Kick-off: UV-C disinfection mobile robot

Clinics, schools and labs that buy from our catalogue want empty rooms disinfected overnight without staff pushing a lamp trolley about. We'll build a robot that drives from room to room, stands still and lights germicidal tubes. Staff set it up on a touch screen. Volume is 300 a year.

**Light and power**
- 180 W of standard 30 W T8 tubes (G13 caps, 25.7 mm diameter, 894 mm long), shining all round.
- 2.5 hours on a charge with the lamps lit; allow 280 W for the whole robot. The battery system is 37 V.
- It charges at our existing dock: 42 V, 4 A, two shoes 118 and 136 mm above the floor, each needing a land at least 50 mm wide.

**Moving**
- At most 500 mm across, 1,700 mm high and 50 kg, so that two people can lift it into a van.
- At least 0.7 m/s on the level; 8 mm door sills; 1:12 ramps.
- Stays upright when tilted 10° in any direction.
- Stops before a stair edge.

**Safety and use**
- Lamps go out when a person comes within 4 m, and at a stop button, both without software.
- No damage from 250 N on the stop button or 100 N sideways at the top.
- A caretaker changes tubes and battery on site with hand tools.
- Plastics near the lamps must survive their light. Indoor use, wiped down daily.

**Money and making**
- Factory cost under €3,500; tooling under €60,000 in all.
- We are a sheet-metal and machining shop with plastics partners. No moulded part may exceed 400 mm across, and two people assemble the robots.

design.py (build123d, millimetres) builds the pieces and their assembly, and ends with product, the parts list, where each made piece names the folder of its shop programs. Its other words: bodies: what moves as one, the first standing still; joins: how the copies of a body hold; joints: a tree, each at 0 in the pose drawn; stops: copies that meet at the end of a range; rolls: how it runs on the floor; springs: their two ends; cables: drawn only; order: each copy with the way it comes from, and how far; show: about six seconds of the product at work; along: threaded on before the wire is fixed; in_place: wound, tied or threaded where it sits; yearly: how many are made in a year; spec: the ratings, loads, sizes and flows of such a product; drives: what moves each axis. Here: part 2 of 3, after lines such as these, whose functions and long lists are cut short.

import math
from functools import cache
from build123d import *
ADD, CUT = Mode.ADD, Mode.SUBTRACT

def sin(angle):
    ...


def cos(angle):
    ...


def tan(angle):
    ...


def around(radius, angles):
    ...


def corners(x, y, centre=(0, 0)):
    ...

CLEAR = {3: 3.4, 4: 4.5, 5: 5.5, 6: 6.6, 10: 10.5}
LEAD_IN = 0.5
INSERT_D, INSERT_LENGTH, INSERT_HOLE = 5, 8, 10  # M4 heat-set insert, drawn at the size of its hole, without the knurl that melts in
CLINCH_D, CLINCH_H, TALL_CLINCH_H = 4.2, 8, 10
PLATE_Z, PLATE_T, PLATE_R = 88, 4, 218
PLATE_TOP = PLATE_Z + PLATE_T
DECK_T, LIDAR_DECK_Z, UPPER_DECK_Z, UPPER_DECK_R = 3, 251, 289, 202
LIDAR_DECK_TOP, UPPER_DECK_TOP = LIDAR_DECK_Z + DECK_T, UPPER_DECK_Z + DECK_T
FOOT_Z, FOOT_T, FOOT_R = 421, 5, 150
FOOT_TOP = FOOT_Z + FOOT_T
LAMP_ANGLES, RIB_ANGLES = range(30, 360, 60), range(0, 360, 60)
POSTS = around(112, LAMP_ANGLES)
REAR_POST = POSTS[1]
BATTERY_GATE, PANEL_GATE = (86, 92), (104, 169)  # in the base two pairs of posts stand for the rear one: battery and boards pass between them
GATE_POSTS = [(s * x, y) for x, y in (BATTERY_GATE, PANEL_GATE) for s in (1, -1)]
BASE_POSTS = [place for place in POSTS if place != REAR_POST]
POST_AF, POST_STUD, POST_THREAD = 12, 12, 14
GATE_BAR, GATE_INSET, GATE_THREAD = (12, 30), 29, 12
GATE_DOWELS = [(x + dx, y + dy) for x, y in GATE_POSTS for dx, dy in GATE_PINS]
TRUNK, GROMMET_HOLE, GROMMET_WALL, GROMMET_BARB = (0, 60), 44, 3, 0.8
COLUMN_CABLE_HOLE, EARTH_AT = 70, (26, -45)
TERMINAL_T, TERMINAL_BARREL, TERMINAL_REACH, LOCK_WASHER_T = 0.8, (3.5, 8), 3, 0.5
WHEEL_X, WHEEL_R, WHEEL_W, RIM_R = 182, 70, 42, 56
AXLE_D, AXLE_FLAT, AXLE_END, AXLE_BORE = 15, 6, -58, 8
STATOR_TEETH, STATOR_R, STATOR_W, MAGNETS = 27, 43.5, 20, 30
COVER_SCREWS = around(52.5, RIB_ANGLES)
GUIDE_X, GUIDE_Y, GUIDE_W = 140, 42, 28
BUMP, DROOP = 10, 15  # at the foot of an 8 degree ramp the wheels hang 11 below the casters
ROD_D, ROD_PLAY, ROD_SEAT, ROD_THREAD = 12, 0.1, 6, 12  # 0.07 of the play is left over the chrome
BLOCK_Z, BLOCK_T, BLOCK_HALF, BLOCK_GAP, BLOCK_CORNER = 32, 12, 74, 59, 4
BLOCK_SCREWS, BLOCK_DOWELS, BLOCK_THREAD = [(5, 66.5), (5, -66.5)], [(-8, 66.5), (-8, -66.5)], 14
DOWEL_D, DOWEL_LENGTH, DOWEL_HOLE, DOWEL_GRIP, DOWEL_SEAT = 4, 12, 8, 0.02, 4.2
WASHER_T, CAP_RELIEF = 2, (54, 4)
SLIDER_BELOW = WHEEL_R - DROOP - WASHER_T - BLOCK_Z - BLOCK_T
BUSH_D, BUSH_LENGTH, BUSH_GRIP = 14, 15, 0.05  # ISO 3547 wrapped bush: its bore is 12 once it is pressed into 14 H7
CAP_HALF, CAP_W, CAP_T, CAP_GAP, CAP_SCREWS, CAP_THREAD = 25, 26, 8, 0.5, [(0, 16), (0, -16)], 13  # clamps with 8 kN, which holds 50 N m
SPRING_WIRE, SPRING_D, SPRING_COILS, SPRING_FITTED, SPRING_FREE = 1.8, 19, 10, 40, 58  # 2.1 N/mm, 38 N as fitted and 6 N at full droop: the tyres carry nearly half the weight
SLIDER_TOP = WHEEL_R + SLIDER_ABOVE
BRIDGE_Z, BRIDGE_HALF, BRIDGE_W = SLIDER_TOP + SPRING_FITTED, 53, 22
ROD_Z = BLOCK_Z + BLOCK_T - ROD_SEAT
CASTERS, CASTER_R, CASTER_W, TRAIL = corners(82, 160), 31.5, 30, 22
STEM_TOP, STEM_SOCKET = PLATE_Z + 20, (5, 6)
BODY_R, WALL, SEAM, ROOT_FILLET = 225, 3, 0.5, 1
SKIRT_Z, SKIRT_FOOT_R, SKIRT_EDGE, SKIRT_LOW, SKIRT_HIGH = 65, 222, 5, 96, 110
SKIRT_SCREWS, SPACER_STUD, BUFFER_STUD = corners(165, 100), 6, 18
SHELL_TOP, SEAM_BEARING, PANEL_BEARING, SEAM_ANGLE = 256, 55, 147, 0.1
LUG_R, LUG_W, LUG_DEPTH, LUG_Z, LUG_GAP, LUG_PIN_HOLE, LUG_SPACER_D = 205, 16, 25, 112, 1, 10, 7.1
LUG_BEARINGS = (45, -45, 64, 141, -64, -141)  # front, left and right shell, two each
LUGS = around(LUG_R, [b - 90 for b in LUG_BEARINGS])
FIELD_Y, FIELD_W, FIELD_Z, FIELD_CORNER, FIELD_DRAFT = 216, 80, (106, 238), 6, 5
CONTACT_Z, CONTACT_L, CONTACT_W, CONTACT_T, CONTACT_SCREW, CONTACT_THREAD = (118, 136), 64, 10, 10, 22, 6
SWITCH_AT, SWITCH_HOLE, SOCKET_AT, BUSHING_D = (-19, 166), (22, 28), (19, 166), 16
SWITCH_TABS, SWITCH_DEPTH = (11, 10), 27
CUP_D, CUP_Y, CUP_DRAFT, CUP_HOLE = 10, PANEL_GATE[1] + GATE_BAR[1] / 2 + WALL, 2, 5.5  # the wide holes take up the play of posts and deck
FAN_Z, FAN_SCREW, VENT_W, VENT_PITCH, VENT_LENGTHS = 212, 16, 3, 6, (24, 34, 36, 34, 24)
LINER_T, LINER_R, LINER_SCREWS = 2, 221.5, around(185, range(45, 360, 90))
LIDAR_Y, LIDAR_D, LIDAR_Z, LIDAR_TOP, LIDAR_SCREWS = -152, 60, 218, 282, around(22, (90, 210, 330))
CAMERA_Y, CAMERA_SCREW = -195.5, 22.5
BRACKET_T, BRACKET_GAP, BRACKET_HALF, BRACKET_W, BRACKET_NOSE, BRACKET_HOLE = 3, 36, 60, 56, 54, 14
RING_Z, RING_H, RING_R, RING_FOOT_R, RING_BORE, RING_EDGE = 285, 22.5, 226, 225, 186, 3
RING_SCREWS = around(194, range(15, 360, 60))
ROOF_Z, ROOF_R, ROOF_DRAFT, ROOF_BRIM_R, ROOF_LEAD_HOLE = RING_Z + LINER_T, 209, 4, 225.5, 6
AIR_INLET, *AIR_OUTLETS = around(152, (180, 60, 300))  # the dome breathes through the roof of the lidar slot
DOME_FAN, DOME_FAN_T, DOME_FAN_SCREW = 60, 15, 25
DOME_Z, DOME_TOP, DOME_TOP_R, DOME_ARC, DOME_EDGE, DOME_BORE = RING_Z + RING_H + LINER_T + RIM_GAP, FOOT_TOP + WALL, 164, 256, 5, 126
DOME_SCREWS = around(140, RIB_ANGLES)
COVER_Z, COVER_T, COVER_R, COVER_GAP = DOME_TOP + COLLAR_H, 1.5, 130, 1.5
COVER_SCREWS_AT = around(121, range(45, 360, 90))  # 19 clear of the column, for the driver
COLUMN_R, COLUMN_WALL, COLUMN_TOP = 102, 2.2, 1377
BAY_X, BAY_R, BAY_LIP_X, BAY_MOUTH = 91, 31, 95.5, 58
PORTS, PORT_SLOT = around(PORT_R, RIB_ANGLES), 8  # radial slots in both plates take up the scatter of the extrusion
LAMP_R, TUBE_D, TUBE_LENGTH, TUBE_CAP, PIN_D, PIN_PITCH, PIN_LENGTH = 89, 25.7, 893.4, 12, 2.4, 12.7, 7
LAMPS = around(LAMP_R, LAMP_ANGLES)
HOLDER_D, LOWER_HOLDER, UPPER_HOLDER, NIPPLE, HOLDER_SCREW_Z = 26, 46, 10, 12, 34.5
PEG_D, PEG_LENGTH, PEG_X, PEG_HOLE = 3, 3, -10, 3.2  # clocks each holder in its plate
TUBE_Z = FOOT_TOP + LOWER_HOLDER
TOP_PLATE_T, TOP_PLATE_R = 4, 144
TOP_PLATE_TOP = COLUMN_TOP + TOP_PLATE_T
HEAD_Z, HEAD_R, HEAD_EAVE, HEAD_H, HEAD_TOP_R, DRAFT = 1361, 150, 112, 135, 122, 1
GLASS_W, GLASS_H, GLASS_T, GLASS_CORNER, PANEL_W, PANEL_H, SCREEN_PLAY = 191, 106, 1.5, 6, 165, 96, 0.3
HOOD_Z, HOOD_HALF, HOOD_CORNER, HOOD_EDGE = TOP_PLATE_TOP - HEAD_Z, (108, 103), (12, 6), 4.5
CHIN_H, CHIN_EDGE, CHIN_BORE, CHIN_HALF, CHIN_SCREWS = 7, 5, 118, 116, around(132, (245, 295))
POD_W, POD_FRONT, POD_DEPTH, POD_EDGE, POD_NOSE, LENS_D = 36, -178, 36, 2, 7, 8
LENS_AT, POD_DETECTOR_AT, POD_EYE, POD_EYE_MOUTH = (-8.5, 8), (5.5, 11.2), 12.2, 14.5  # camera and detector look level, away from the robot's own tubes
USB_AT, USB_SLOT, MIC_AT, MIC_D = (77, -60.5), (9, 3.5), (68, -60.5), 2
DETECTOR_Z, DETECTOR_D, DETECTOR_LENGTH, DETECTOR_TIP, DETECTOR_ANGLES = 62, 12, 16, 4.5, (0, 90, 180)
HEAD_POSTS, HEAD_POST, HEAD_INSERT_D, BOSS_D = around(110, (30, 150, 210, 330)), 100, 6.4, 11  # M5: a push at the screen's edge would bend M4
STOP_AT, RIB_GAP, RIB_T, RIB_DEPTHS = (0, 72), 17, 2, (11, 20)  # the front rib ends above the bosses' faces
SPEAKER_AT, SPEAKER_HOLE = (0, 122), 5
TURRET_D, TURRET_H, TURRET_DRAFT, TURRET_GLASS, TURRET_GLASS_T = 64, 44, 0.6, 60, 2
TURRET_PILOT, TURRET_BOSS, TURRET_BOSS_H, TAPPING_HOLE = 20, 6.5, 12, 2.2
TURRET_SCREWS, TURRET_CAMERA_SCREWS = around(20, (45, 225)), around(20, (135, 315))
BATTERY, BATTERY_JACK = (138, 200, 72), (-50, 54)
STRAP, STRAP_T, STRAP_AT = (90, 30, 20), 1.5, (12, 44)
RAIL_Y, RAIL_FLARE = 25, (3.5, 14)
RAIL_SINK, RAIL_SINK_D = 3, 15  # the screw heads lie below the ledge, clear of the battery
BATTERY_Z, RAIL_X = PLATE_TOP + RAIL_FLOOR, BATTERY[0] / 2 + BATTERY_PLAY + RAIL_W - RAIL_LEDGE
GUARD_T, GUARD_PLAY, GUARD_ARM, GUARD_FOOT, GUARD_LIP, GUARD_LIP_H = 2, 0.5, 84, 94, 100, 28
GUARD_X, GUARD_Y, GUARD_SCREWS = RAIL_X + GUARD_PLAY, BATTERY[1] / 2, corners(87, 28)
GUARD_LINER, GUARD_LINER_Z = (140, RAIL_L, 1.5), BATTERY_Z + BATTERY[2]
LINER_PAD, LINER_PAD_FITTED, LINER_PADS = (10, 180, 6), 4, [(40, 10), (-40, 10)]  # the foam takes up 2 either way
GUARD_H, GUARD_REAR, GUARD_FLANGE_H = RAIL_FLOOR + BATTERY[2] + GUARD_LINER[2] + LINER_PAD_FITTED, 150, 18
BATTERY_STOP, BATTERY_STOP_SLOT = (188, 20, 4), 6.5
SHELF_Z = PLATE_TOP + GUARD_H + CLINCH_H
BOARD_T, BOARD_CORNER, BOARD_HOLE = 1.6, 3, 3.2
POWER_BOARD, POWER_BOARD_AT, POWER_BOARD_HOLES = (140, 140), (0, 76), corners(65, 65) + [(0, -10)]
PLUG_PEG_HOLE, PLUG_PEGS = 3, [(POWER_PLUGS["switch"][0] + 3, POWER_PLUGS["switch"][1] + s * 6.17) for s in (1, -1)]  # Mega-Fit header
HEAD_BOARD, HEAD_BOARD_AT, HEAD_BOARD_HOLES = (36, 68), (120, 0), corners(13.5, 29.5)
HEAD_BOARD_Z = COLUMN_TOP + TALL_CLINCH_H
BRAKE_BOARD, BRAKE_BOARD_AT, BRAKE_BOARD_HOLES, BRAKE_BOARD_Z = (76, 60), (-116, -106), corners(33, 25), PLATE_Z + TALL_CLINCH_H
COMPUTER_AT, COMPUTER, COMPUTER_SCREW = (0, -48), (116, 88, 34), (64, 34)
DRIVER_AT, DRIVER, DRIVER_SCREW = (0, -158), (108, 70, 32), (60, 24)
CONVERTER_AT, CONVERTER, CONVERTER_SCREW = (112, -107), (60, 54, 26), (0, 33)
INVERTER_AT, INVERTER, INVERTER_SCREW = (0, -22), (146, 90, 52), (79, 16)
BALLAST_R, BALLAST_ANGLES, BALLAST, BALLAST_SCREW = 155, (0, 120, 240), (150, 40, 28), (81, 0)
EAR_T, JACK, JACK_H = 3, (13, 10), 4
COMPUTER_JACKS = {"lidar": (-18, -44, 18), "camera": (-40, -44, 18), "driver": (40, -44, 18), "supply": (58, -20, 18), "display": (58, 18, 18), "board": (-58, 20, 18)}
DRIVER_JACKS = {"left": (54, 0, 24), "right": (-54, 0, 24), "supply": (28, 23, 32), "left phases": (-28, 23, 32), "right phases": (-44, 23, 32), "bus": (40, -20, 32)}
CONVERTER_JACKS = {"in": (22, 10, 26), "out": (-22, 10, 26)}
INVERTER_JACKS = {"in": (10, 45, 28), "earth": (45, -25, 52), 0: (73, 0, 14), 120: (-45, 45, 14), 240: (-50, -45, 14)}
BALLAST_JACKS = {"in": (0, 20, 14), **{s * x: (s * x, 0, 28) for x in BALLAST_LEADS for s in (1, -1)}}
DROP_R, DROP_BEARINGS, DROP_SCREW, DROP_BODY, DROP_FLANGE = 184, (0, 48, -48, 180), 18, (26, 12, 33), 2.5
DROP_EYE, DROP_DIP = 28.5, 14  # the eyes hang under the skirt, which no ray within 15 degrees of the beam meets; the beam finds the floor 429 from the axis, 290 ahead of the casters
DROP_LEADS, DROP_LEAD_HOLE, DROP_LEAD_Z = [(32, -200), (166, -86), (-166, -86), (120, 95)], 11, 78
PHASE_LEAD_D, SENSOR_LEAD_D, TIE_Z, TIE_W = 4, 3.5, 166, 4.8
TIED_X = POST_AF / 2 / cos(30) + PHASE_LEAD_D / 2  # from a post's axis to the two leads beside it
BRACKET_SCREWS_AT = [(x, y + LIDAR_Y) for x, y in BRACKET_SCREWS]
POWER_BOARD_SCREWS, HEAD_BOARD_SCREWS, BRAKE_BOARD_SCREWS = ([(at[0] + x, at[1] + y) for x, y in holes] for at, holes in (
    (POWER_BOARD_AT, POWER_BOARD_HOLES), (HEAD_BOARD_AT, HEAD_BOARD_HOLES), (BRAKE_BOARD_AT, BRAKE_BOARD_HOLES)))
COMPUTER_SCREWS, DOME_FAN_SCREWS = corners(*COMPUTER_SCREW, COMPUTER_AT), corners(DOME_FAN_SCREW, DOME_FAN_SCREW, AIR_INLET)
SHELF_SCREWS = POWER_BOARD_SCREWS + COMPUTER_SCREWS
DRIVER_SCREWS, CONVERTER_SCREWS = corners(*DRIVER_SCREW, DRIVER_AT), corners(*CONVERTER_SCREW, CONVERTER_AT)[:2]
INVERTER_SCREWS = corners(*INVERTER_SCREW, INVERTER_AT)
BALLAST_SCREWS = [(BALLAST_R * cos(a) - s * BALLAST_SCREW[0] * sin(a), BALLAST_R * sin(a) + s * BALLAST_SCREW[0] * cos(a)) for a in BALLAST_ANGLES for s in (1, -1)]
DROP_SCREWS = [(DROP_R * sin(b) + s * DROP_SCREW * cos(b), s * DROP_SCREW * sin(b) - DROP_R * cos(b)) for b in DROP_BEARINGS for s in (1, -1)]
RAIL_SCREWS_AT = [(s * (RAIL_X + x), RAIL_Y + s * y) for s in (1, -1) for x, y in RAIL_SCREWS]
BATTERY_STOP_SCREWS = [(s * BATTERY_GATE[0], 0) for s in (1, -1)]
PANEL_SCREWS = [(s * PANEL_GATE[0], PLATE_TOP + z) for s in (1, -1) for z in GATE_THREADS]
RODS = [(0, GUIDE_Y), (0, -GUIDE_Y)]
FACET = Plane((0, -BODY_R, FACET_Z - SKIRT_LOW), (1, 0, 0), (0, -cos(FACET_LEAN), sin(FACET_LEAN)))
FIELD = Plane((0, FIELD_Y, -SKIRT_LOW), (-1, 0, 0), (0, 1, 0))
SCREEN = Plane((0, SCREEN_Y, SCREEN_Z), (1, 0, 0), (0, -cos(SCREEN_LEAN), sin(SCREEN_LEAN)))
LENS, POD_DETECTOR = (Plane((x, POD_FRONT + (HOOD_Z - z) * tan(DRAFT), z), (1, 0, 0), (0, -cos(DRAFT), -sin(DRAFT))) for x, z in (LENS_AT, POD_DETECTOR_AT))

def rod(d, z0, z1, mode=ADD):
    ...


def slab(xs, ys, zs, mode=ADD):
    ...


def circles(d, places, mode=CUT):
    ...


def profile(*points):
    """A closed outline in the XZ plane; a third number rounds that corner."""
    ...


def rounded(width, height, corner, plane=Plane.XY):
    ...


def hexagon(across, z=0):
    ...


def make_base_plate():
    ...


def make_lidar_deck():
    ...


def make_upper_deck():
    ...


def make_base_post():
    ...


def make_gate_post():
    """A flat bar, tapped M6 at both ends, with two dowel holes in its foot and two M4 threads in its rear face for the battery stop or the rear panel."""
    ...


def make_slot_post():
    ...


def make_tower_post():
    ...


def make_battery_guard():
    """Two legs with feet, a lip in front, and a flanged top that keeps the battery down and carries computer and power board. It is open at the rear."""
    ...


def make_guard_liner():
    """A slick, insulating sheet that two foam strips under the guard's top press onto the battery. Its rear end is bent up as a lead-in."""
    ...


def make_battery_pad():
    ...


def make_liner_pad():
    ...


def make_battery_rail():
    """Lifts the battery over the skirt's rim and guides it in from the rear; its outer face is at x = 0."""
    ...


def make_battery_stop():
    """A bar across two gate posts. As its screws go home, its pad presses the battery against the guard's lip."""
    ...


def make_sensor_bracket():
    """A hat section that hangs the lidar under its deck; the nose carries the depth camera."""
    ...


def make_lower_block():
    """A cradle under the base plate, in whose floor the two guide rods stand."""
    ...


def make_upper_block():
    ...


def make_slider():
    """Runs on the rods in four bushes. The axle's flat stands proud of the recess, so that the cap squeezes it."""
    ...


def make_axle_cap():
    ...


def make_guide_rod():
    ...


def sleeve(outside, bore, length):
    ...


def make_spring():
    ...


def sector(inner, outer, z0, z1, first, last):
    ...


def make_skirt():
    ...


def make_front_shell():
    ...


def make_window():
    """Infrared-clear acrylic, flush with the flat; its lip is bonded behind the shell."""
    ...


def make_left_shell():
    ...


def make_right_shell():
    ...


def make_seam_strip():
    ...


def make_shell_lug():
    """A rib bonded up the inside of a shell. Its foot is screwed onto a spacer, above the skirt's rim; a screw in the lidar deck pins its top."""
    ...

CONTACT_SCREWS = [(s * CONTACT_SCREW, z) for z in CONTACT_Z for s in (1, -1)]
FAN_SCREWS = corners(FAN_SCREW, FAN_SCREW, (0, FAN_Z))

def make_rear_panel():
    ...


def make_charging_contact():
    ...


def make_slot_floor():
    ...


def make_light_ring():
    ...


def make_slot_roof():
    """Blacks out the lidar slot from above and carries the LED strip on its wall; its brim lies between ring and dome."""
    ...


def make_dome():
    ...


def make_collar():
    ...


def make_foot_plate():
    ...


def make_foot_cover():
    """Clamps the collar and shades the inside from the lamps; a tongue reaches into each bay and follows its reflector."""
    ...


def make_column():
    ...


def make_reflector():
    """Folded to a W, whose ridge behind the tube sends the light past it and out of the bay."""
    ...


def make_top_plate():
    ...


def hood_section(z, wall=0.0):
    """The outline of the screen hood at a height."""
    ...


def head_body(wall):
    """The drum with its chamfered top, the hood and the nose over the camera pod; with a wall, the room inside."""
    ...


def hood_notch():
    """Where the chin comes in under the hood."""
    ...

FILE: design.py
def head_bosses():
    """Under the top: two ribs that take a blow on the stop button, and four bosses for the inserts of the spacers."""
    boss_z = HOOD_Z + HEAD_POST
    with BuildPart() as part:
        for s, half, depth in zip((-1, 1), (HEAD_POSTS[0][0], HEAD_R), RIB_DEPTHS):
            with BuildSketch(Plane((0, STOP_AT[1] + s * RIB_GAP, HEAD_H - 1))):
                Rectangle(2 * half, RIB_T)
            extrude(amount=depth + WALL - 1, dir=(0, 0, -1), taper=TURRET_DRAFT)
        add(head_body(WALL / 2), mode=Mode.INTERSECT)
        with BuildSketch(Plane.XY.offset(boss_z)):
            circles(BOSS_D, HEAD_POSTS, ADD)
        extrude(amount=HEAD_H - 1 - boss_z, taper=-DRAFT)
        with Locations(*HEAD_POSTS):
            rod(HEAD_INSERT_D, boss_z, HEAD_H - WALL, CUT)
    return part.part


def head_wall(angle):
    """The plane on the drum's wall where a presence detector sits."""
    r = HEAD_R - DETECTOR_Z * tan(DRAFT)
    return Plane((r * cos(angle), r * sin(angle), DETECTOR_Z), (0, 0, 1), (cos(angle), sin(angle), 0))


def make_head_shell():
    with BuildPart() as part:
        add(head_body(0))
        add(head_body(WALL), mode=CUT)
        add(hood_notch(), mode=CUT)
        add(head_bosses())
        extrude(rounded(GLASS_W + 2 * SCREEN_PLAY, GLASS_H + 2 * SCREEN_PLAY, GLASS_CORNER + SCREEN_PLAY, SCREEN), -GLASS_T, mode=CUT)
        with BuildSketch(SCREEN):
            RectangleRounded(PANEL_W + 2, PANEL_H + 2, 4)  # 7 inch display
            with Locations(USB_AT):
                SlotOverall(*USB_SLOT)
            circles(MIC_D, [MIC_AT], ADD)
        extrude(amount=-WALL - 0.5, mode=CUT)
        with BuildSketch(Plane.XY.offset(HEAD_H)):
            Circle(TURRET_PILOT / 2)
            circles(BUSHING_D + 0.2, [STOP_AT], ADD)
            circles(CLEAR[3], TURRET_SCREWS, ADD)
        extrude(amount=-WALL, mode=CUT)
        with Locations(*[head_wall(a) for a in DETECTOR_ANGLES]):
            rod(DETECTOR_D, -WALL - 1, 1, CUT)
    return part.part


def pod_body(wall):
    depth, middle = POD_DEPTH - 2 * wall, POD_FRONT + POD_DEPTH / 2
    with BuildPart() as part:
        loft([rounded(POD_W - 2 * (wall + lean), depth - 2 * lean, 4.5 - wall, Plane((0, middle, z))) for z, lean in ((wall, (HOOD_Z - wall) * tan(DRAFT)), (HOOD_Z, 0))], ruled=True)
        if wall < POD_EDGE:
            fillet(part.edges().group_by(Axis.Z)[0], POD_EDGE - wall)
    return part.part


def chin_apron():
    """Continues the drum under the hood."""
    top, half = HOOD_Z, CHIN_HALF
    lean = top * tan(DRAFT)
    with BuildPart() as part:
        revolve(profile((HEAD_R - WALL, 0), (HEAD_R - 2 * lean, 0), (HEAD_R - lean, top), (HEAD_R - WALL - lean, top)), Axis.Z)
        extrude(profile((-half, top), (lean - half, 0), (half - lean, 0), (half, top)), 200, dir=(0, -1, 0), mode=Mode.INTERSECT)
    return part.part


def chin_body():
    """The underside of the hood with its rounded lip, the apron and the pod for a camera and the front presence detector."""
    with BuildPart() as part:
        extrude(hood_section(HOOD_Z), -CHIN_H)
        fillet(part.edges().group_by(Axis.Z)[0], CHIN_EDGE)
        rod(2 * CHIN_BORE, 0, HOOD_Z, CUT)
        add(pod_body(0))
        add(chin_apron())
    return part.part


def chin_room():
    """The hollow of the chin, in which the top plate lies."""
    shelf = HOOD_Z - TOP_PLATE_T
    with BuildPart() as part:
        extrude(hood_section(HOOD_Z, WALL), TOP_PLATE_T, dir=(0, 0, -1), taper=3)
        revolve(profile((0, shelf), (TOP_PLATE_R + 1, shelf), (TOP_PLATE_R + 1.2, HOOD_Z), (0, HOOD_Z)), Axis.Z)
        add(pod_body(WALL))
        with Locations(*CHIN_SCREWS):
            rod(CLEAR[3], HOOD_Z - CHIN_H, shelf)
    return part.part


def make_chin():
    with BuildPart() as part:
        add(chin_body())
        add(chin_room(), mode=CUT)
        with Locations(LENS):
            rod(LENS_D, -WALL - 0.1, 1, CUT)
        with Locations(POD_DETECTOR):
            CounterSinkHole(POD_EYE / 2, POD_EYE_MOUTH / 2, WALL + 0.1, 90)
    return part.part


def turret_body():
    with BuildPart() as part:
        r, pilot = TURRET_D / 2, TURRET_PILOT / 2 - 0.2
        revolve(profile((0, -2.5), (pilot - LEAD_IN, -2.5), (pilot, -2), (pilot, 0), (r - TURRET_H * tan(TURRET_DRAFT), 0), (r, TURRET_H), (0, TURRET_H)), Axis.Z)
    return part.part


def make_turret():
    """The cup of the upward camera, with a rebate for its glass."""
    r, seat, glass, bore = TURRET_D / 2 - WALL, TURRET_H - TURRET_GLASS_T, TURRET_GLASS / 2 + 0.2, TURRET_PILOT / 2 - 2.5
    with BuildPart() as part:
        add(turret_body())
        revolve(profile((0, -2.5), (bore - 0.1, -2.5), (bore, WALL), (r - TURRET_H * tan(TURRET_DRAFT), WALL, 1), (r, seat), (glass, seat), (glass, TURRET_H), (0, TURRET_H)), Axis.Z, mode=CUT)
        with BuildSketch(Plane.XY.offset(WALL)):
            circles(TURRET_BOSS, TURRET_SCREWS + TURRET_CAMERA_SCREWS, ADD)
        extrude(amount=TURRET_BOSS_H - WALL, taper=DRAFT)
        fillet([e for e in part.edges().filter_by(GeomType.CIRCLE).filter_by_position(Axis.Z, WALL - 0.01, WALL + 0.01) if e.radius < 0.6 * TURRET_BOSS], ROOT_FILLET)
        with BuildSketch():
            circles(TAPPING_HOLE, TURRET_SCREWS + TURRET_CAMERA_SCREWS, ADD)
        extrude(amount=TURRET_BOSS_H, taper=-TURRET_DRAFT, mode=CUT)
    return part.part


# Circuit boards

def board(size, holes, pegs=()):
    with BuildPart() as part:
        with BuildSketch():
            RectangleRounded(*size, BOARD_CORNER)
            circles(BOARD_HOLE, holes)
            if pegs:
                circles(PLUG_PEG_HOLE, pegs)
        extrude(amount=BOARD_T)
    return part.part


def make_power_board():
    return board(POWER_BOARD, POWER_BOARD_HOLES, PLUG_PEGS)


def make_head_board():
    return board(HEAD_BOARD, HEAD_BOARD_HOLES)


def make_brake_board():
    return board(BRAKE_BOARD, BRAKE_BOARD_HOLES)


# Bought: the hub motor. Its axis is z, pointing outward

def turned(*points):
    with BuildPart() as part:
        revolve(profile(*points), Axis.Z)
    return part.part


def make_motor_axle():
    shoulder = GUIDE_X + GUIDE_W / 2 - WHEEL_X
    with BuildPart() as part:
        r = AXLE_D / 2 - 0.02
        revolve(profile((0, AXLE_END), (r - LEAD_IN, AXLE_END), (r, AXLE_END + LEAD_IN), (r, shoulder), (8.5, shoulder), (8.5, -14), (10, -14), (10, 9), (6, 9), (6, 17), (0, 17)), Axis.Z)
        slab((AXLE_FLAT, 10), (-10, 10), (AXLE_END, shoulder), CUT)
        rod(AXLE_BORE, AXLE_END, -5, CUT)
        with Locations(Location((0, 0, -9), (0, -90, 0))):
            rod(6, 0, 12, CUT)
    return part.part


def make_motor_stator():
    with BuildPart() as part:
        with BuildSketch(Plane.XY.offset(-STATOR_W / 2)):
            Circle(STATOR_R)
            Circle(STATOR_R - 1.5, mode=CUT)
            with PolarLocations(STATOR_R, STATOR_TEETH, 180 / STATOR_TEETH):
                Rectangle(5, 2, mode=CUT)
            with PolarLocations(35, STATOR_TEETH):
                Rectangle(15, 3.5)
            Circle(30)
            Circle(26, mode=CUT)
        extrude(amount=STATOR_W)
        with BuildSketch(Plane.XY.offset(-2)):
            Circle(27)
            Circle(10, mode=CUT)
            circles(10, around(19, RIB_ANGLES))
        extrude(amount=4)
    return part.part


def make_motor_winding():
    with BuildPart() as part:
        with BuildSketch(Plane.YZ.offset(30.5)) as coil:
            SlotOverall(STATOR_W + 7, 6.8, rotation=90)
            Rectangle(3.5, STATOR_W, mode=CUT)
        one = extrude(coil.sketch, 11, mode=Mode.PRIVATE)
        with PolarLocations(0, STATOR_TEETH):
            add(one)
        revolve(profile((28, -12.5), (31.5, -12.5), (31.5, -10), (28, -10)), Axis.Z)
    return part.part


def make_motor_hall_board():
    """Three Hall sensors in the stator's slots, and the reader of the encoder ring."""
    with BuildPart() as part:
        add(sector(33, 43, -15.1, -13.5, -150, -30))
        slab((-35, -22), (-5, 5), (-15.1, -13.5))
        slab((-27, -22), (-3, 3), (-16, -15.1))
        with PolarLocations(42.4, 3, 180 - 360 / STATOR_TEETH * 3, 360 / STATOR_TEETH * 9):
            slab((-0.7, 0.6), (-0.9, 0.9), (-13.5, -7))
    return part.part


def make_motor_magnets():
    with BuildPart() as part:
        with BuildSketch(Plane.XY.offset(-11)):
            Circle(49)
            Circle(STATOR_R + 0.5, mode=CUT)
            with PolarLocations(STATOR_R + 1, MAGNETS):
                Rectangle(4, 0.8, mode=CUT)
        extrude(amount=22)
    return part.part


def make_motor_cup():
    with BuildPart() as part:
        revolve(profile((0, 21), (RIM_R, 21, 2), (RIM_R, -17), (49, -17), (49, 11), (46, 11), (46, 17), (18, 17), (17, 9), (14, 9), (14, 17), (11, 17), (11, 18), (0, 18)), Axis.Z)
        with Locations(*COVER_SCREWS):
            rod(3, -17, -9, CUT)
    return part.part


def make_motor_cover():
    with BuildPart() as part:
        revolve(profile((9, -26), (20, -26), (25, -20), (RIM_R, -20), (RIM_R, -17), (49, -17), (49, -14), (46, -14), (46, -17.5), (21, -17.5), (21, -14), (17.5, -14), (17.5, -24), (14, -24), (14, -24.5), (9, -24.5)), Axis.Z)
        with Locations(*[Location((x, y, -20), (180, 0, 0)) for x, y in COVER_SCREWS]):
            CounterSinkHole(CLEAR[3] / 2, 3.36, 3, 90)
    return part.part


def make_motor_encoder_ring():
    return sleeve(56, 44, 1)


def make_tyre():
    half = WHEEL_W / 2
    with BuildPart() as part:
        revolve(profile((RIM_R, -half), (WHEEL_R, -half, 11), (WHEEL_R, half, 11), (RIM_R, half)), Axis.Z)
        for z in (-6, 6):
            revolve(profile((WHEEL_R - 1.5, z - 1), (WHEEL_R + 1, z - 1), (WHEEL_R + 1, z + 1), (WHEEL_R - 1.5, z + 1)), Axis.Z, mode=CUT)
    return part.part


# Bought: the caster, with its origin on the floor under the swivel

def make_caster_stem():
    """A key in the end of the stud holds it while the lock nut is tightened."""
    with BuildPart() as part:
        revolve(profile((0, 70), (9, 70), (9, 73), (5, 73), (5, 80), (21, 80), (21, 83, 2), (0, 83)), Axis.Z)
        extrude(hexagon(22, 83), PLATE_Z - 83)
        rod(10, PLATE_Z, STEM_TOP)
        extrude(hexagon(STEM_SOCKET[0], STEM_TOP), -STEM_SOCKET[1], mode=CUT)
    return part.part


def make_caster_fork():
    half = CASTER_W / 2 + 2
    with BuildPart() as part:
        revolve(profile((5.05, 73.1), (24, 73.1), (24, 80, 3), (5.05, 80)), Axis.Z)
        with BuildSketch(Plane.YZ.offset(half)) as leg:
            with BuildLine():
                Polyline((-13, 76), (-TRAIL - 9, CASTER_R + 3), (-TRAIL - 9, CASTER_R - 9), (-TRAIL + 9, CASTER_R - 9), (13, 62), (13, 76), close=True)
            make_face()
            fillet(leg.vertices().group_by(Axis.Y)[0], 8)
        extrude(amount=3)
        mirror(about=Plane.YZ)
        with Locations(Location((0, -TRAIL, CASTER_R), (0, 90, 0))):
            rod(8, -half - 10, half + 11)
            rod(14, -half, 0.2 - half + 1.6)
            rod(14, half - 1.8, half)
            for z in (-half - 8, half + 3):
                add(extrude(hexagon(13, z), 5, mode=Mode.PRIVATE))
    return part.part


def make_caster_wheel():
    r, half = CASTER_R, CASTER_W / 2
    return turned((4.05, -half), (9, -half), (10, 4 - half), (18, 4 - half), (19, 1 - half), (r, 1 - half, 11), (r, half - 1, 11), (19, half - 1), (18, half - 4), (10, half - 4), (9, half), (4.05, half))


# Bought: lamps, sensors and electrical units

def make_tube():
    with BuildPart() as part:
        rod(TUBE_D - 0.2, TUBE_CAP, TUBE_LENGTH - TUBE_CAP)
        rod(TUBE_D - 2.2, TUBE_CAP, TUBE_LENGTH - TUBE_CAP, CUT)
    return part.part


def make_tube_cap():
    """G13"""
    with BuildPart() as part:
        rod(TUBE_D, 0, TUBE_CAP)
        with Locations((0, PIN_PITCH / 2), (0, -PIN_PITCH / 2)):
            rod(PIN_D, -PIN_LENGTH, 0)
    return part.part


def holder(height):
    """G13 holder on an M10 x 1 nipple, with a peg against turning: the pins slide in along the slot and are turned a quarter into the groove."""
    low, play = height - PIN_LENGTH - 0.5, PIN_D + 0.2
    with BuildPart() as part:
        rod(HOLDER_D, 0, height)
        rod(10, -NIPPLE, 0)
        rod(6, -NIPPLE, 1, CUT)
        with Locations((PEG_X, 0)):
            rod(PEG_D, -PEG_LENGTH, 0)
        chamfer(part.edges(Select.LAST).sort_by(Axis.Z)[0], LEAD_IN)
        revolve(profile(((PIN_PITCH - play) / 2, low), ((PIN_PITCH + play) / 2, low), ((PIN_PITCH + play) / 2, height), ((PIN_PITCH - play) / 2, height)), Axis.Z, mode=CUT)
        slab((-PIN_PITCH / 2, HOLDER_D), (-play / 2, play / 2), (low, height), CUT)
    return part.part


HOLDER_SCREW = Plane((HOLDER_D / 2 - 2.4, 0, HOLDER_SCREW_Z), (0, 0, 1), (1, 0, 0))


def make_lower_holder():
    """Its screw holds the cap over the terminals and is not live."""
    with BuildPart() as part:
        add(holder(LOWER_HOLDER))
        with Locations(HOLDER_SCREW):
            rod(6.2, 0, 5, CUT)
            rod(3, -8, 0, CUT)
    return part.part


def make_upper_holder():
    return holder(UPPER_HOLDER)


def keyed_socket(plane):
    with BuildSketch(plane) as sketch:
        RectangleRounded(*JACK, 1)
        Trapezoid(JACK[0] - 2, JACK[1] - 2.5, 80, mode=CUT)
    return sketch.sketch


def cased(size, screw, hole, jacks, fins=0):
    """A cased unit with a mounting ear at each end, keyed sockets, and cooling grooves in its top."""
    length, width, height = size
    with BuildPart() as part:
        extrude(rounded(length, width, 3), height)
        extrude(rounded(2 * screw[0] + 12, 2 * screw[1] + 14, 3), EAR_T)
        with Locations(*set(corners(*screw))):
            rod(hole, 0, EAR_T, CUT)
        if fins:
            with GridLocations(6, 1, fins, 1):
                slab((-1.8, 1.8), (-width, width), (height - 5, height), CUT)
        for x, y, z in jacks.values():
            out = Vector(0, 0, 1) if z == height else Vector(x, 0, 0) if abs(x) == length / 2 else Vector(0, y, 0)
            extrude(keyed_socket(Plane((x, y, z), (0, 1, 0) if out.X else (1, 0, 0), out)), JACK_H)
    return part.part


def make_battery():
    """A cased pack with rounded edges; its socket and its pull strap face the rear panel."""
    back, (span, reach, width) = BATTERY[1] / 2, STRAP
    with BuildPart() as part:
        extrude(rounded(*BATTERY[:2], 6), BATTERY[2])
        fillet(part.edges().filter_by(Plane.XY), 3)
        extrude(keyed_socket(Plane((BATTERY_JACK[0], back, BATTERY_JACK[1]), (1, 0, 0), (0, 1, 0))), JACK_H)
        with BuildSketch(Plane((STRAP_AT[0], back, STRAP_AT[1]))):
            RectangleRounded(span, 2 * reach, 20)
            RectangleRounded(span - 2 * STRAP_T, 2 * (reach - STRAP_T), 20 - STRAP_T, mode=CUT)
        extrude(amount=width)
    return part.part


def make_lidar():
    r, top, waist = LIDAR_D / 2, LIDAR_TOP - LIDAR_Z, SHELL_TOP + 2 - LIDAR_Z
    with BuildPart() as part:
        revolve(profile((0, 0), (r, 0), (r, waist), (r - 2, waist), (r - 4, top, 3), (0, top)), Axis.Z)
        with Locations(*LIDAR_SCREWS):
            rod(3, 0, 7, CUT)
    return part.part


def make_depth_camera():
    with BuildPart() as part:
        extrude(rounded(90, 25, 8, Plane.XZ.shift_origin((0, 0, 12.5))), 12.5, both=True)
        with Locations((CAMERA_SCREW, 0), (-CAMERA_SCREW, 0)):
            rod(3, 0, 7, CUT)
        with Locations(*[Location((x, -12.5, 12.5), (90, 0, 0)) for x in (-25, 0, 25)]):
            rod(10, -1, 0, CUT)
    return part.part


def make_drop_sensor():
    """It hangs from its flange, and looks along +y, a little away from the flange."""
    width, depth, height = DROP_BODY
    with BuildPart() as part:
        extrude(rounded(2 * DROP_SCREW + 8, depth, 3), DROP_FLANGE)
        extrude(rounded(width, depth, 2), height)
        with Locations((DROP_SCREW, 0), (-DROP_SCREW, 0)):
            rod(CLEAR[3], 0, DROP_FLANGE, CUT)
        with Locations(*[Location((x, depth / 2, DROP_EYE), (DROP_DIP - 90, 0, 0)) for x in (4.5, -4.5)]):
            rod(6, -2, 1.5)
    return part.part


def make_led_strip():
    r0, r1 = (ROOF_R + z * tan(ROOF_DRAFT) for z in (6, 16))
    with BuildPart() as part:
        revolve(profile((r0, 6), (r0 + 2, 6), (r1 + 2, 16), (r1, 16)).rotate(Axis.Z, 93), Axis.Z, 354)
    return part.part


def grommet(hole, plate):
    """Pushed in from above; its lower lip is a cone."""
    bore, groove, lip = hole / 2 - GROMMET_WALL, hole / 2, hole / 2 + GROMMET_WALL
    return turned((bore, -2, 1), (groove - LEAD_IN, -2), (groove + GROMMET_BARB, 0), (groove, 0), (groove, plate), (lip, plate), (lip, plate + 2, 1), (bore, plate + 2, 1))


def fan(size, thickness, screw, hole):
    with BuildPart() as part:
        with BuildSketch():
            RectangleRounded(size, size, 3)
            Circle(size / 2 - 1, mode=CUT)
            Circle(size / 4 - 1)
            with PolarLocations(0.34 * size, 7):
                Rectangle(0.3 * size, 2.5, rotation=20)
            circles(hole, corners(screw, screw))
        extrude(amount=thickness)
    return part.part


def make_fan():
    return fan(40, 10, FAN_SCREW, 3)


def make_dome_fan():
    return fan(DOME_FAN, DOME_FAN_T, DOME_FAN_SCREW, CLEAR[3])


def make_main_switch():
    w, h = SWITCH_HOLE
    with BuildPart() as part:
        extrude(rounded(w + 3, h + 3, 1.5), 2)
        extrude(rounded(w, h, 0.6), -18)
        extrude(profile((-11, 2), (11, 2), (11, 6), (0, 3.5), (-11, 3)).rotate(Axis.Z, 90), 8.5, both=True)
        for s in (1, -1):
            extrude(profile((s * h / 2, -WALL), (s * (h / 2 + 0.6), -WALL), (s * h / 2, -WALL - 5)).rotate(Axis.Z, 90), 4, both=True)
        with GridLocations(*SWITCH_TABS, 2, 3):
            slab((-3.15, 3.15), (-0.4, 0.4), (-SWITCH_DEPTH, -18))
    return part.part


def make_charging_socket():
    with BuildPart() as part:
        revolve(profile((0, -16), (6, -16), (6, -12), (8, -12), (8, 0), (9.5, 0), (9.5, 2), (8, 2), (8, 7), (6.5, 7), (6.5, -3), (0, -3)), Axis.Z)
        with Locations((3, 0), (-3, 0)):
            rod(2.4, -3, 5)
    return part.part


def make_stop_switch():
    with BuildPart() as part:
        revolve(profile((0, -14), (8, -14), (8, 0), (10, 0), (10, 4), (0, 4)), Axis.Z)
        extrude(rounded(11, 11, 1.5, Plane.XY.offset(-14)), -16)
    return part.part


def make_stop_button():
    return turned((0, 4), (6, 4), (6, 7), (13, 7, 1), (13, 16, 4), (0, 16))


def make_screen_glass():
    with BuildPart() as part:
        extrude(rounded(GLASS_W, GLASS_H, GLASS_CORNER), -GLASS_T)
    return part.part


def make_display():
    with BuildPart() as part:
        extrude(rounded(PANEL_W, PANEL_H, 3, Plane.XY.offset(-GLASS_T)), -6)
        extrude(rounded(120, 70, 3, Plane.XY.offset(-GLASS_T - 6)), -14)
        slab((55, USB_AT[0] + 4), (-46, -30), (-12, -GLASS_T - 6))
    return part.part


def make_presence_detector():
    return turned((0, -DETECTOR_LENGTH), (DETECTOR_D / 2 - 0.05, -DETECTOR_LENGTH), (DETECTOR_D / 2 - 0.05, 0.15), (8, 0.15), (8, 1.5), (6, 1.5), (5, DETECTOR_TIP, 3), (0, DETECTOR_TIP))


def make_top_camera():
    """Six infrared LEDs light the ceiling; the lens hood reaches up to the glass and keeps their glare out."""
    with BuildPart() as part:
        extrude(rounded(36, 36, 3), BOARD_T)
        slab((-8, 8), (-8, 8), (BOARD_T, 10))
        rod(14, 10, TURRET_H - TURRET_GLASS_T - TURRET_BOSS_H - 0.3)
        rod(30, 19, 19 + BOARD_T)
        with PolarLocations(11.5, 6):
            rod(5, 19 + BOARD_T, 28)
        with Locations(*TURRET_CAMERA_SCREWS):
            rod(BOARD_HOLE, 0, BOARD_T, CUT)
    return part.part


def make_pod_camera():
    with BuildPart() as part:
        rod(LENS_D - 0.1, -WALL, 0)
        slab((-4.5, 4.5), (-4.5, 4.5), (-WALL - 4, -WALL))
    return part.part


def make_speaker():
    return turned((15, 0), (18, 0), (18, 3), (10, 8), (10, 14), (0, 14), (0, 4), (8, 4))


def make_antenna():
    with BuildPart() as part:
        extrude(rounded(14, 60, 2), -1)
    return part.part


def make_buffer():
    return turned((0, BUMP - SPRING_FITTED), (10, BUMP - SPRING_FITTED, 2), (10, 0), (3, 0), (3, BUFFER_STUD), (0, BUFFER_STUD))


def ring_terminal(d):
    """Crimp terminal whose barrel is bent up."""
    (barrel, length), x = TERMINAL_BARREL, d + TERMINAL_REACH
    with BuildPart() as part:
        rod(2 * d, 0, TERMINAL_T)
        slab((0, x), (-barrel / 2 + 0.2, barrel / 2 - 0.2), (0, TERMINAL_T))
        with Locations((x, 0)):
            rod(barrel, 0, TERMINAL_T + length)
        rod(d + 0.3, 0, TERMINAL_T, CUT)
    return part.part


def make_cable_tie():
    """Round a post and the two leads of a motor beside it."""
    r = PHASE_LEAD_D / 2
    with BuildPart() as part:
        with BuildSketch() as loop:
            Polygon(*around(TIED_X - r, range(60, 301, 60)), *[(TIED_X + x, y + math.copysign(r, y)) for x, y in around(r + 0.1, range(-75, 76, 30))], align=None)
        extrude(offset(loop.sketch, 1, mode=Mode.PRIVATE), TIE_W, dir=(0, 0, 1))
        slab((-2.5, 2.5), (POST_AF / 2 + 0.5, POST_AF / 2 + 5), (0, TIE_W))
        extrude(loop.sketch, TIE_W, dir=(0, 0, 1), mode=CUT)
    return part.part


# Standard parts

def screw(d, length, head, socket):
    """A plain shank under a turned head with a hexagon socket."""
    top = max(p[1] for p in head)
    with BuildPart() as part:
        revolve(profile((0, -length), (0.4 * d, -length), (d / 2, 0.1 * d - length), *head, (0, top)), Axis.Z)
        extrude(hexagon(socket, top), -0.4 * d, mode=CUT)
    return part.part


def cap_screw(d, length):
    """ISO 4762"""
    r, socket = {4: (3.5, 3), 5: (4.25, 4), 6: (5, 5)}[d]
    return screw(d, length, [(d / 2, 0), (r, 0), (r, 0.9 * d), (0.9 * r, d)], socket)

def button_screw(d, length):
    """ISO 7380"""
    r, socket = {3: (2.85, 2), 4: (3.8, 2.5), 5: (4.75, 3), 6: (5.25, 4)}[d]
    return screw(d, length, [(d / 2, 0), (r, 0), (r, 0.08 * d), (0.8 * r, 0.35 * d), (0.45 * r, 0.55 * d)], socket)


def countersunk_screw(d, length):
    """ISO 10642"""
    return screw(d, length, [(d / 2, -0.62 * d), (1.12 * d, 0)], {3: 2, 4: 2.5, 5: 3}[d])


def pan_screw(d, length):
    """ISO 7045, and the tapping screw with the same head"""
    return screw(d, length, [(d / 2, 0), (0.94 * d, 0), (0.94 * d, 1.1), (0.55 * d, 2.4)], 1.8)


def nut(d, across, height, collar=0):
    with BuildPart() as part:
        extrude(hexagon(across), height)
        if collar:
            rod(across - 1, height, height + collar)
        rod(d, 0, height + collar, CUT)
    return part.part


def spacer(d, across, length, stud):
    """Hexagon spacer, male at z = 0 and female at the top."""
    with BuildPart() as part:
        extrude(hexagon(across), length)
        rod(d, -stud, 0)
        rod(d, length - 2.5 * d, length, CUT)
    return part.part


def make_insert(d=4, outside=INSERT_D):
    with BuildPart() as part:
        rod(outside, -INSERT_LENGTH, 0)
        rod(d, -INSERT_LENGTH, 0, CUT)
    return part.part


def make_dowel():
    with BuildPart() as part:
        rod(DOWEL_D, 0, DOWEL_LENGTH)
        chamfer(part.edges().filter_by(GeomType.CIRCLE), 0.4)
    return part.part


# Places

def up(places, z):
    return [Location((x, y, z)) for x, y in places]


def down(places, z):
    return [Location((x, y, z), (180, 0, 0)) for x, y in places]


def each(*rows):
    """Every place of the first row times every place of the next, and so on; the last item is the piece."""
    places = [Location()]
    for row in rows[:-1]:
        places = [a * b for a in places for b in (row if isinstance(row, list) else [row])]
    return [place * rows[-1] for place in places]


MODULES = [Rot(0, 0, turn) * Pos(GUIDE_X, 0, 0) for turn in (0, 180)]
MOTORS = [Rot(0, 0, turn) * Pos(WHEEL_X, 0, WHEEL_R) * Rot(0, 90, 0) for turn in (0, 180)]
LUG_PLACES = [Rot(0, 0, b - 90) * Pos(LUG_R, 0, LUG_Z) for b in LUG_BEARINGS]
BAR = Location((0, BATTERY_GATE[1] + GATE_BAR[1] / 2, PLATE_TOP + GATE_INSET), (-90, 0, 0))
LAMP_PLACES = [Rot(0, 0, a) * Pos(LAMP_R, 0, 0) for a in LAMP_ANGLES]
SHELL, HEAD = Pos(0, 0, SKIRT_LOW), Pos(0, 0, HEAD_Z)
REAR, FLIP = SHELL * FIELD.location, Rot(180, 0, 0)
HEAD_TOP = HEAD_Z + HEAD_H
DETECTOR_SEATS = [*map(head_wall, DETECTOR_ANGLES), POD_DETECTOR.offset(-DETECTOR_TIP)]  # the front one sits behind the pod's wall, its lens shaded from the tubes
ANTENNA_AT = (-70, 0)
TIED_POSTS = [POSTS[5], POSTS[3]]
TIE_PLACES = [Location((x, y, TIE_Z), (0, 0, turn)) for (x, y), turn in zip(TIED_POSTS, (0, 180))]
EARTH_PLACES = down([EARTH_AT], FOOT_Z) + up([EARTH_AT], TOP_PLATE_TOP)
CONTACT_PLACES = down([(0, z) for z in CONTACT_Z], 0)

if __name__ == "__main__":
    m3x6, m3x8, m4x6, m4x8, m6x16 = button_screw(3, 6), button_screw(3, 8), button_screw(4, 6), button_screw(4, 8), cap_screw(6, 16)
    m4x12, insert, tapping_screw, m16_nut = button_screw(4, 12), make_insert(), pan_screw(2.9, 9.5), nut(16, 24, 8)
    assembly = Compound(children=[
        Pos(0, 0, PLATE_Z) * make_base_plate(),  # Base plate-1
        *each(up(BASE_POSTS, PLATE_TOP), make_base_post()),  # Base post
        *each(up(GATE_POSTS, PLATE_TOP), make_gate_post()),  # Gate post
        *each(up(POSTS, LIDAR_DECK_TOP), make_slot_post()),  # Slot post
        *each(up(POSTS, UPPER_DECK_TOP), make_tower_post()),  # Tower post
        *each(down(BASE_POSTS, PLATE_Z) + up(POSTS, FOOT_TOP), m6x16),  # Post screw
        *each(up(GATE_DOWELS, PLATE_TOP + DOWEL_HOLE - DOWEL_LENGTH), make_dowel()),  # Gate dowel
        *each(down(GATE_POSTS, PLATE_Z), button_screw(6, 16)),  # Gate foot screw
        *each(up(GATE_POSTS, LIDAR_DECK_TOP), cap_screw(6, 12)),  # Gate screw
        Pos(*REAR_POST, LIDAR_DECK_Z) * FLIP * nut(6, 10, 5.2, 1.8),  # Post nut-1
        *each(TIE_PLACES, make_cable_tie()),  # Cable tie
        Pos(0, 0, LIDAR_DECK_Z) * make_lidar_deck(),  # Lidar deck-1
        Pos(0, 0, UPPER_DECK_Z) * make_upper_deck(),  # Upper deck-1
        *each(up([TRUNK], LIDAR_DECK_Z) + up([TRUNK], UPPER_DECK_Z), grommet(GROMMET_HOLE, DECK_T)),  # Grommet

        *each(MODULES, Pos(0, 0, BLOCK_Z), make_lower_block()),  # Lower block
        *each(MODULES, up(BLOCK_DOWELS, PLATE_Z - DOWEL_HOLE), make_dowel()),  # Dowel
        *each(MODULES, up(BLOCK_SCREWS, PLATE_TOP), m6x16),  # Module screw
        *each(MODULES, up(RODS, ROD_Z), make_guide_rod()),  # Guide rod
        *each(MODULES, down(RODS, BLOCK_Z), countersunk_screw(5, 16)),  # Rod foot screw
        *each(MODULES, up(RODS, BLOCK_Z + BLOCK_T), sleeve(22, ROD_D - 0.5, WASHER_T)),  # Stop washer
        *each(MODULES, Pos(0, 0, WHEEL_R), make_slider()),  # Slider
        *each(MODULES, up(RODS, WHEEL_R - SLIDER_BELOW) + up(RODS, SLIDER_TOP - BUSH_LENGTH), sleeve(BUSH_D + BUSH_GRIP, ROD_D, BUSH_LENGTH)),  # Bush
        *each(MODULES, up(RODS, SLIDER_TOP), make_spring()),  # Spring
        *each(MODULES, Pos(0, 0, BRIDGE_Z), make_upper_block()),  # Upper block
        *each(MODULES, Pos(0, 0, BRIDGE_Z), make_buffer()),  # Buffer
        *each(MODULES, up(RODS, BRIDGE_Z + BLOCK_T), cap_screw(5, 16)),  # Rod top screw
        *each(MODULES, Pos(0, 0, WHEEL_R - AXLE_FLAT - CAP_T), make_axle_cap()),  # Axle cap
        *each(MODULES, down(CAP_SCREWS, WHEEL_R - AXLE_FLAT - CAP_T), countersunk_screw(5, 20)),  # Cap screw

        *each(MOTORS, make_motor_axle()),  # Motor axle
        *each(MOTORS, make_motor_stator()),  # Motor stator
        *each(MOTORS, make_motor_winding()),  # Motor winding
        *each(MOTORS, make_motor_hall_board()),  # Motor Hall board
        *each(MOTORS, Pos(0, 0, 9), sleeve(17.1, 12, 8)),  # Cup bearing inner ring
        *each(MOTORS, Pos(0, 0, 9), sleeve(28, 17.2, 8)),  # Cup bearing outer ring
        *each(MOTORS, Pos(0, 0, -24), sleeve(22.8, 17, 10)),  # Cover bearing inner ring
        *each(MOTORS, Pos(0, 0, -24), sleeve(35, 22.9, 10)),  # Cover bearing outer ring
        *each(MOTORS, make_motor_magnets()),  # Motor magnets
        *each(MOTORS, make_motor_cup()),  # Motor cup
        *each(MOTORS, make_motor_cover()),  # Motor cover
        *each(MOTORS, Pos(0, 0, -17.5), make_motor_encoder_ring()),  # Motor encoder ring
        *each(MOTORS, down(COVER_SCREWS, -20), countersunk_screw(3, 10)),  # Motor cover screw
        *each(MOTORS, make_tyre()),  # Tyre

        *each(up(CASTERS, 0), make_caster_stem()),  # Caster stem
        *each(up(CASTERS, 0), make_caster_fork()),  # Caster fork
        *each(up(CASTERS, CASTER_R), Location((0, -TRAIL, 0), (0, 90, 0)), make_caster_wheel()),  # Caster wheel
        *each(up(CASTERS, PLATE_TOP), sleeve(20, CLEAR[10], 2)),  # Caster washer
        *each(up(CASTERS, PLATE_TOP + 2), nut(10, 16, 8.4, 3)),  # Caster nut

        *each(Pos(0, RAIL_Y), [Rot(0, 0, turn) for turn in (0, 180)], Pos(RAIL_X, 0, PLATE_TOP), make_battery_rail()),  # Battery rail
        *each(up(RAIL_SCREWS_AT, BATTERY_Z - RAIL_SINK), countersunk_screw(4, 8)),  # Rail screw
        Pos(0, 0, BATTERY_Z) * make_battery(),  # Battery-1
        BAR * FLIP * make_battery_pad(),  # Battery pad-1
        BAR * make_battery_stop(),  # Battery stop-1
        *each(BAR, up(BATTERY_STOP_SCREWS, BATTERY_STOP[2]), m4x12),  # Battery stop screw
        Pos(0, 0, PLATE_TOP) * make_battery_guard(),  # Battery guard-1
        Pos(0, RAIL_Y, GUARD_LINER_Z) * make_guard_liner(),  # Guard liner-1
        *each(up(LINER_PADS, PLATE_TOP + GUARD_H - (LINER_PAD_FITTED + LINER_PAD[2]) / 2), make_liner_pad()),  # Liner pad
        *each(up(GUARD_SCREWS, PLATE_TOP + GUARD_T), m4x6),  # Guard screw
        *each(up(SHELF_SCREWS, PLATE_TOP + GUARD_H), sleeve(CLINCH_D, 3, CLINCH_H)),  # Shelf standoff
        Pos(*POWER_BOARD_AT, SHELF_Z) * make_power_board(),  # Power board-1
        Pos(*COMPUTER_AT, SHELF_Z) * cased(COMPUTER, COMPUTER_SCREW, CLEAR[3], COMPUTER_JACKS, fins=11),  # Computer-1
        *each(up(BRAKE_BOARD_SCREWS, PLATE_Z), sleeve(CLINCH_D, 3, TALL_CLINCH_H)),  # Brake standoff
        Pos(*BRAKE_BOARD_AT, BRAKE_BOARD_Z) * make_brake_board(),  # Brake board-1
        *each(up(POWER_BOARD_SCREWS, SHELF_Z + BOARD_T) + up(BRAKE_BOARD_SCREWS, BRAKE_BOARD_Z + BOARD_T) + up(HEAD_BOARD_SCREWS, HEAD_BOARD_Z + BOARD_T), m3x6),  # Board screw
        *each(up(COMPUTER_SCREWS, SHELF_Z + EAR_T), m3x8),  # Computer screw
        Pos(*DRIVER_AT, PLATE_TOP) * cased(DRIVER, DRIVER_SCREW, CLEAR[4], DRIVER_JACKS, fins=7),  # Motor driver-1
        Pos(*CONVERTER_AT, PLATE_TOP) * cased(CONVERTER, CONVERTER_SCREW, CLEAR[4], CONVERTER_JACKS, fins=5),  # Converter-1
        *each(up(DRIVER_SCREWS + CONVERTER_SCREWS, PLATE_TOP + EAR_T), m4x8),  # Unit screw
        *each([Rot(0, 0, b) for b in DROP_BEARINGS], down([(0, -DROP_R)], PLATE_Z), make_drop_sensor()),  # Drop sensor
        *each(down(DROP_SCREWS, PLATE_Z - DROP_FLANGE), m3x6),  # Drop sensor screw
        *each(up(DROP_LEADS, PLATE_Z), grommet(DROP_LEAD_HOLE, PLATE_T)),  # Lead grommet

        Pos(0, LIDAR_Y, LIDAR_Z) * make_sensor_bracket(),  # Sensor bracket-1
        Pos(0, LIDAR_Y, LIDAR_Z) * make_lidar(),  # Lidar-1
        Pos(0, CAMERA_Y, LIDAR_Z) * make_depth_camera(),  # Depth camera-1
        *each(down([(x, y + LIDAR_Y) for x, y in LIDAR_SCREWS] + [(s * CAMERA_SCREW, CAMERA_Y) for s in (1, -1)], LIDAR_Z - BRACKET_T), m3x8),  # Sensor screw
        *each(down(BRACKET_SCREWS_AT, LIDAR_DECK_Z - BRACKET_T), m3x6),  # Bracket screw
        Pos(0, 0, LIDAR_DECK_TOP) * make_slot_floor(),  # Slot floor-1
        *each(up(LINER_SCREWS, SHELL_TOP), m3x6),  # Liner screw

        Pos(0, 0, ROOF_Z) * make_slot_roof(),  # Slot roof-1
        Pos(0, 0, ROOF_Z) * make_led_strip(),  # LED strip-1
        Pos(0, 0, RING_Z) * make_light_ring(),  # Light ring-1
        *each(down(RING_SCREWS, RING_Z), m3x8),  # Ring screw
        Pos(*INVERTER_AT, UPPER_DECK_TOP) * cased(INVERTER, INVERTER_SCREW, CLEAR[3], INVERTER_JACKS, fins=9),  # Inverter-1
        *each([Rot(0, 0, a) for a in BALLAST_ANGLES], Location((BALLAST_R, 0, UPPER_DECK_TOP), (0, 0, 90)), cased(BALLAST, BALLAST_SCREW, CLEAR[3], BALLAST_JACKS)),  # Ballast
        *each(up(INVERTER_SCREWS + BALLAST_SCREWS, UPPER_DECK_TOP + EAR_T), m3x6),  # Deck screw
        Pos(*AIR_INLET, UPPER_DECK_TOP) * make_dome_fan(),  # Dome fan-1
        *each(up(DOME_FAN_SCREWS, UPPER_DECK_TOP + DOME_FAN_T), button_screw(3, 20)),  # Dome fan screw

        Pos(0, 0, SKIRT_Z) * make_skirt(),  # Skirt-1
        *each(down(SKIRT_SCREWS, PLATE_Z), spacer(4, 7, PLATE_Z - SKIRT_Z - WALL, SPACER_STUD)),  # Skirt spacer
        *each(down(SKIRT_SCREWS, SKIRT_Z), button_screw(4, 10)),  # Skirt screw
        SHELL * make_front_shell(),  # Front shell-1
        SHELL * FACET.location * make_window(),  # Window-1
        SHELL * make_left_shell(),  # Left shell-1
        SHELL * make_right_shell(),  # Right shell-1
        *each(SHELL, [Rot(0, 0, s * SEAM_BEARING) for s in (1, -1)], make_seam_strip()),  # Seam strip
        SHELL * make_rear_panel(),  # Rear panel-1
        *each(LUG_PLACES, make_shell_lug()),  # Shell lug
        *each(LUG_PLACES, FLIP, insert),  # Lug insert
        *each(up(LUGS, PLATE_Z), sleeve(LUG_SPACER_D, CLEAR[4], LUG_Z - PLATE_Z)),  # Lug spacer
        *each(down(LUGS, PLATE_Z), button_screw(4, 30)),  # Lug screw
        *each(up(LUGS, SHELL_TOP), m4x12),  # Lug top screw
        *each(REAR, up(PANEL_SCREWS, CUP_Y - FIELD_Y), m4x12),  # Panel screw
        *each(REAR, up([(0, z) for z in CONTACT_Z], 0), make_charging_contact()),  # Charging contact
        *each(REAR, down(CONTACT_SCREWS, -WALL), m3x8),  # Contact screw
        *each(REAR, CONTACT_PLACES, ring_terminal(3)),  # Contact terminal
        *each(REAR, CONTACT_PLACES, Pos(0, 0, TERMINAL_T), m3x6),  # Terminal screw
        REAR * Pos(*SWITCH_AT) * make_main_switch(),  # Main switch-1
        REAR * Pos(*SOCKET_AT) * make_charging_socket(),  # Charging socket-1
        REAR * Pos(*SOCKET_AT, -WALL) * FLIP * m16_nut,  # Socket nut-1
        REAR * Pos(0, FAN_Z, -WALL) * FLIP * make_fan(),  # Fan-1
        *each(REAR, up(FAN_SCREWS, 0), button_screw(3, 10)),  # Fan screw

        Pos(0, 0, FOOT_Z) * make_foot_plate(),  # Foot plate-1
        Pos(0, 0, FOOT_TOP) * make_column(),  # Column-1
        Pos(0, 0, FOOT_Z) * grommet(COLUMN_CABLE_HOLE, FOOT_T),  # Foot grommet-1
        Pos(0, 0, COLUMN_TOP) * grommet(COLUMN_CABLE_HOLE, TOP_PLATE_T),  # Top grommet-1
        *each(EARTH_PLACES, sleeve(8, 4.3, LOCK_WASHER_T)),  # Earth washer
        *each(EARTH_PLACES, Pos(0, 0, LOCK_WASHER_T), ring_terminal(4)),  # Earth terminal
        *each(EARTH_PLACES, Pos(0, 0, LOCK_WASHER_T + TERMINAL_T), m4x6),  # Earth screw
        *each(down(PORTS, FOOT_Z) + up(PORTS, TOP_PLATE_TOP), cap_screw(6, 20)),  # Column screw
        *each([Rot(0, 0, a) for a in LAMP_ANGLES], Pos(BAY_X, 0, FOOT_TOP), make_reflector()),  # Reflector
        *each(LAMP_PLACES, Pos(0, 0, FOOT_TOP), make_lower_holder()),  # Lower holder
        *each(LAMP_PLACES, Pos(0, 0, FOOT_TOP), HOLDER_SCREW.location, pan_screw(3, 6)),  # Holder screw
        *each(LAMP_PLACES, Pos(0, 0, COLUMN_TOP), FLIP, make_upper_holder()),  # Upper holder
        *each(down(LAMPS, FOOT_Z) + up(LAMPS, TOP_PLATE_TOP), nut(10, 16, 5)),  # Holder nut
        *each(LAMP_PLACES, Pos(0, 0, TUBE_Z), make_tube()),  # Tube
        *each(LAMP_PLACES, [Pos(0, 0, TUBE_Z), Pos(0, 0, TUBE_Z + TUBE_LENGTH) * FLIP], make_tube_cap()),  # Tube cap
        Pos(0, 0, DOME_Z) * make_dome(),  # Dome-1
        *each(up(DOME_SCREWS, DOME_TOP), m4x8),  # Dome screw
        Pos(0, 0, DOME_TOP) * make_collar(),  # Collar-1
        *each(up(COVER_SCREWS_AT, FOOT_TOP), spacer(3, 5.5, COVER_Z - FOOT_TOP, SPACER_STUD)),  # Cover spacer
        Pos(0, 0, COVER_Z) * make_foot_cover(),  # Foot cover-1
        *each(up(COVER_SCREWS_AT, COVER_Z + COVER_T), m3x6),  # Cover screw

        Pos(0, 0, COLUMN_TOP) * make_top_plate(),  # Top plate-1
        *each(up(HEAD_BOARD_SCREWS, COLUMN_TOP), sleeve(CLINCH_D, 3, TALL_CLINCH_H)),  # Head standoff
        Pos(*HEAD_BOARD_AT, HEAD_BOARD_Z) * make_head_board(),  # Head board-1
        Pos(*SPEAKER_AT, TOP_PLATE_TOP) * make_speaker(),  # Speaker-1
        HEAD * make_chin(),  # Chin-1
        HEAD * LENS.location * make_pod_camera(),  # Pod camera-1
        *each(down(CHIN_SCREWS, COLUMN_TOP - WALL), m3x8),  # Chin screw
        HEAD * make_head_shell(),  # Head shell-1
        *each(down(HEAD_POSTS, TOP_PLATE_TOP + HEAD_POST), make_insert(5, HEAD_INSERT_D)),  # Head insert
        *each(down(HEAD_POSTS, TOP_PLATE_TOP + HEAD_POST), spacer(5, 8, HEAD_POST, INSERT_LENGTH)),  # Head spacer
        *each(down(HEAD_POSTS, COLUMN_TOP), button_screw(5, 12)),  # Head screw
        HEAD * SCREEN.location * make_screen_glass(),  # Screen glass-1
        HEAD * SCREEN.location * make_display(),  # Display-1
        *each(HEAD, [seat.location for seat in DETECTOR_SEATS], make_presence_detector()),  # Presence detector
        Pos(*STOP_AT, HEAD_TOP) * make_stop_switch(),  # Stop switch-1
        Pos(*STOP_AT, HEAD_TOP) * make_stop_button(),  # Stop button-1
        Pos(*STOP_AT, HEAD_TOP - WALL) * FLIP * m16_nut,  # Stop nut-1
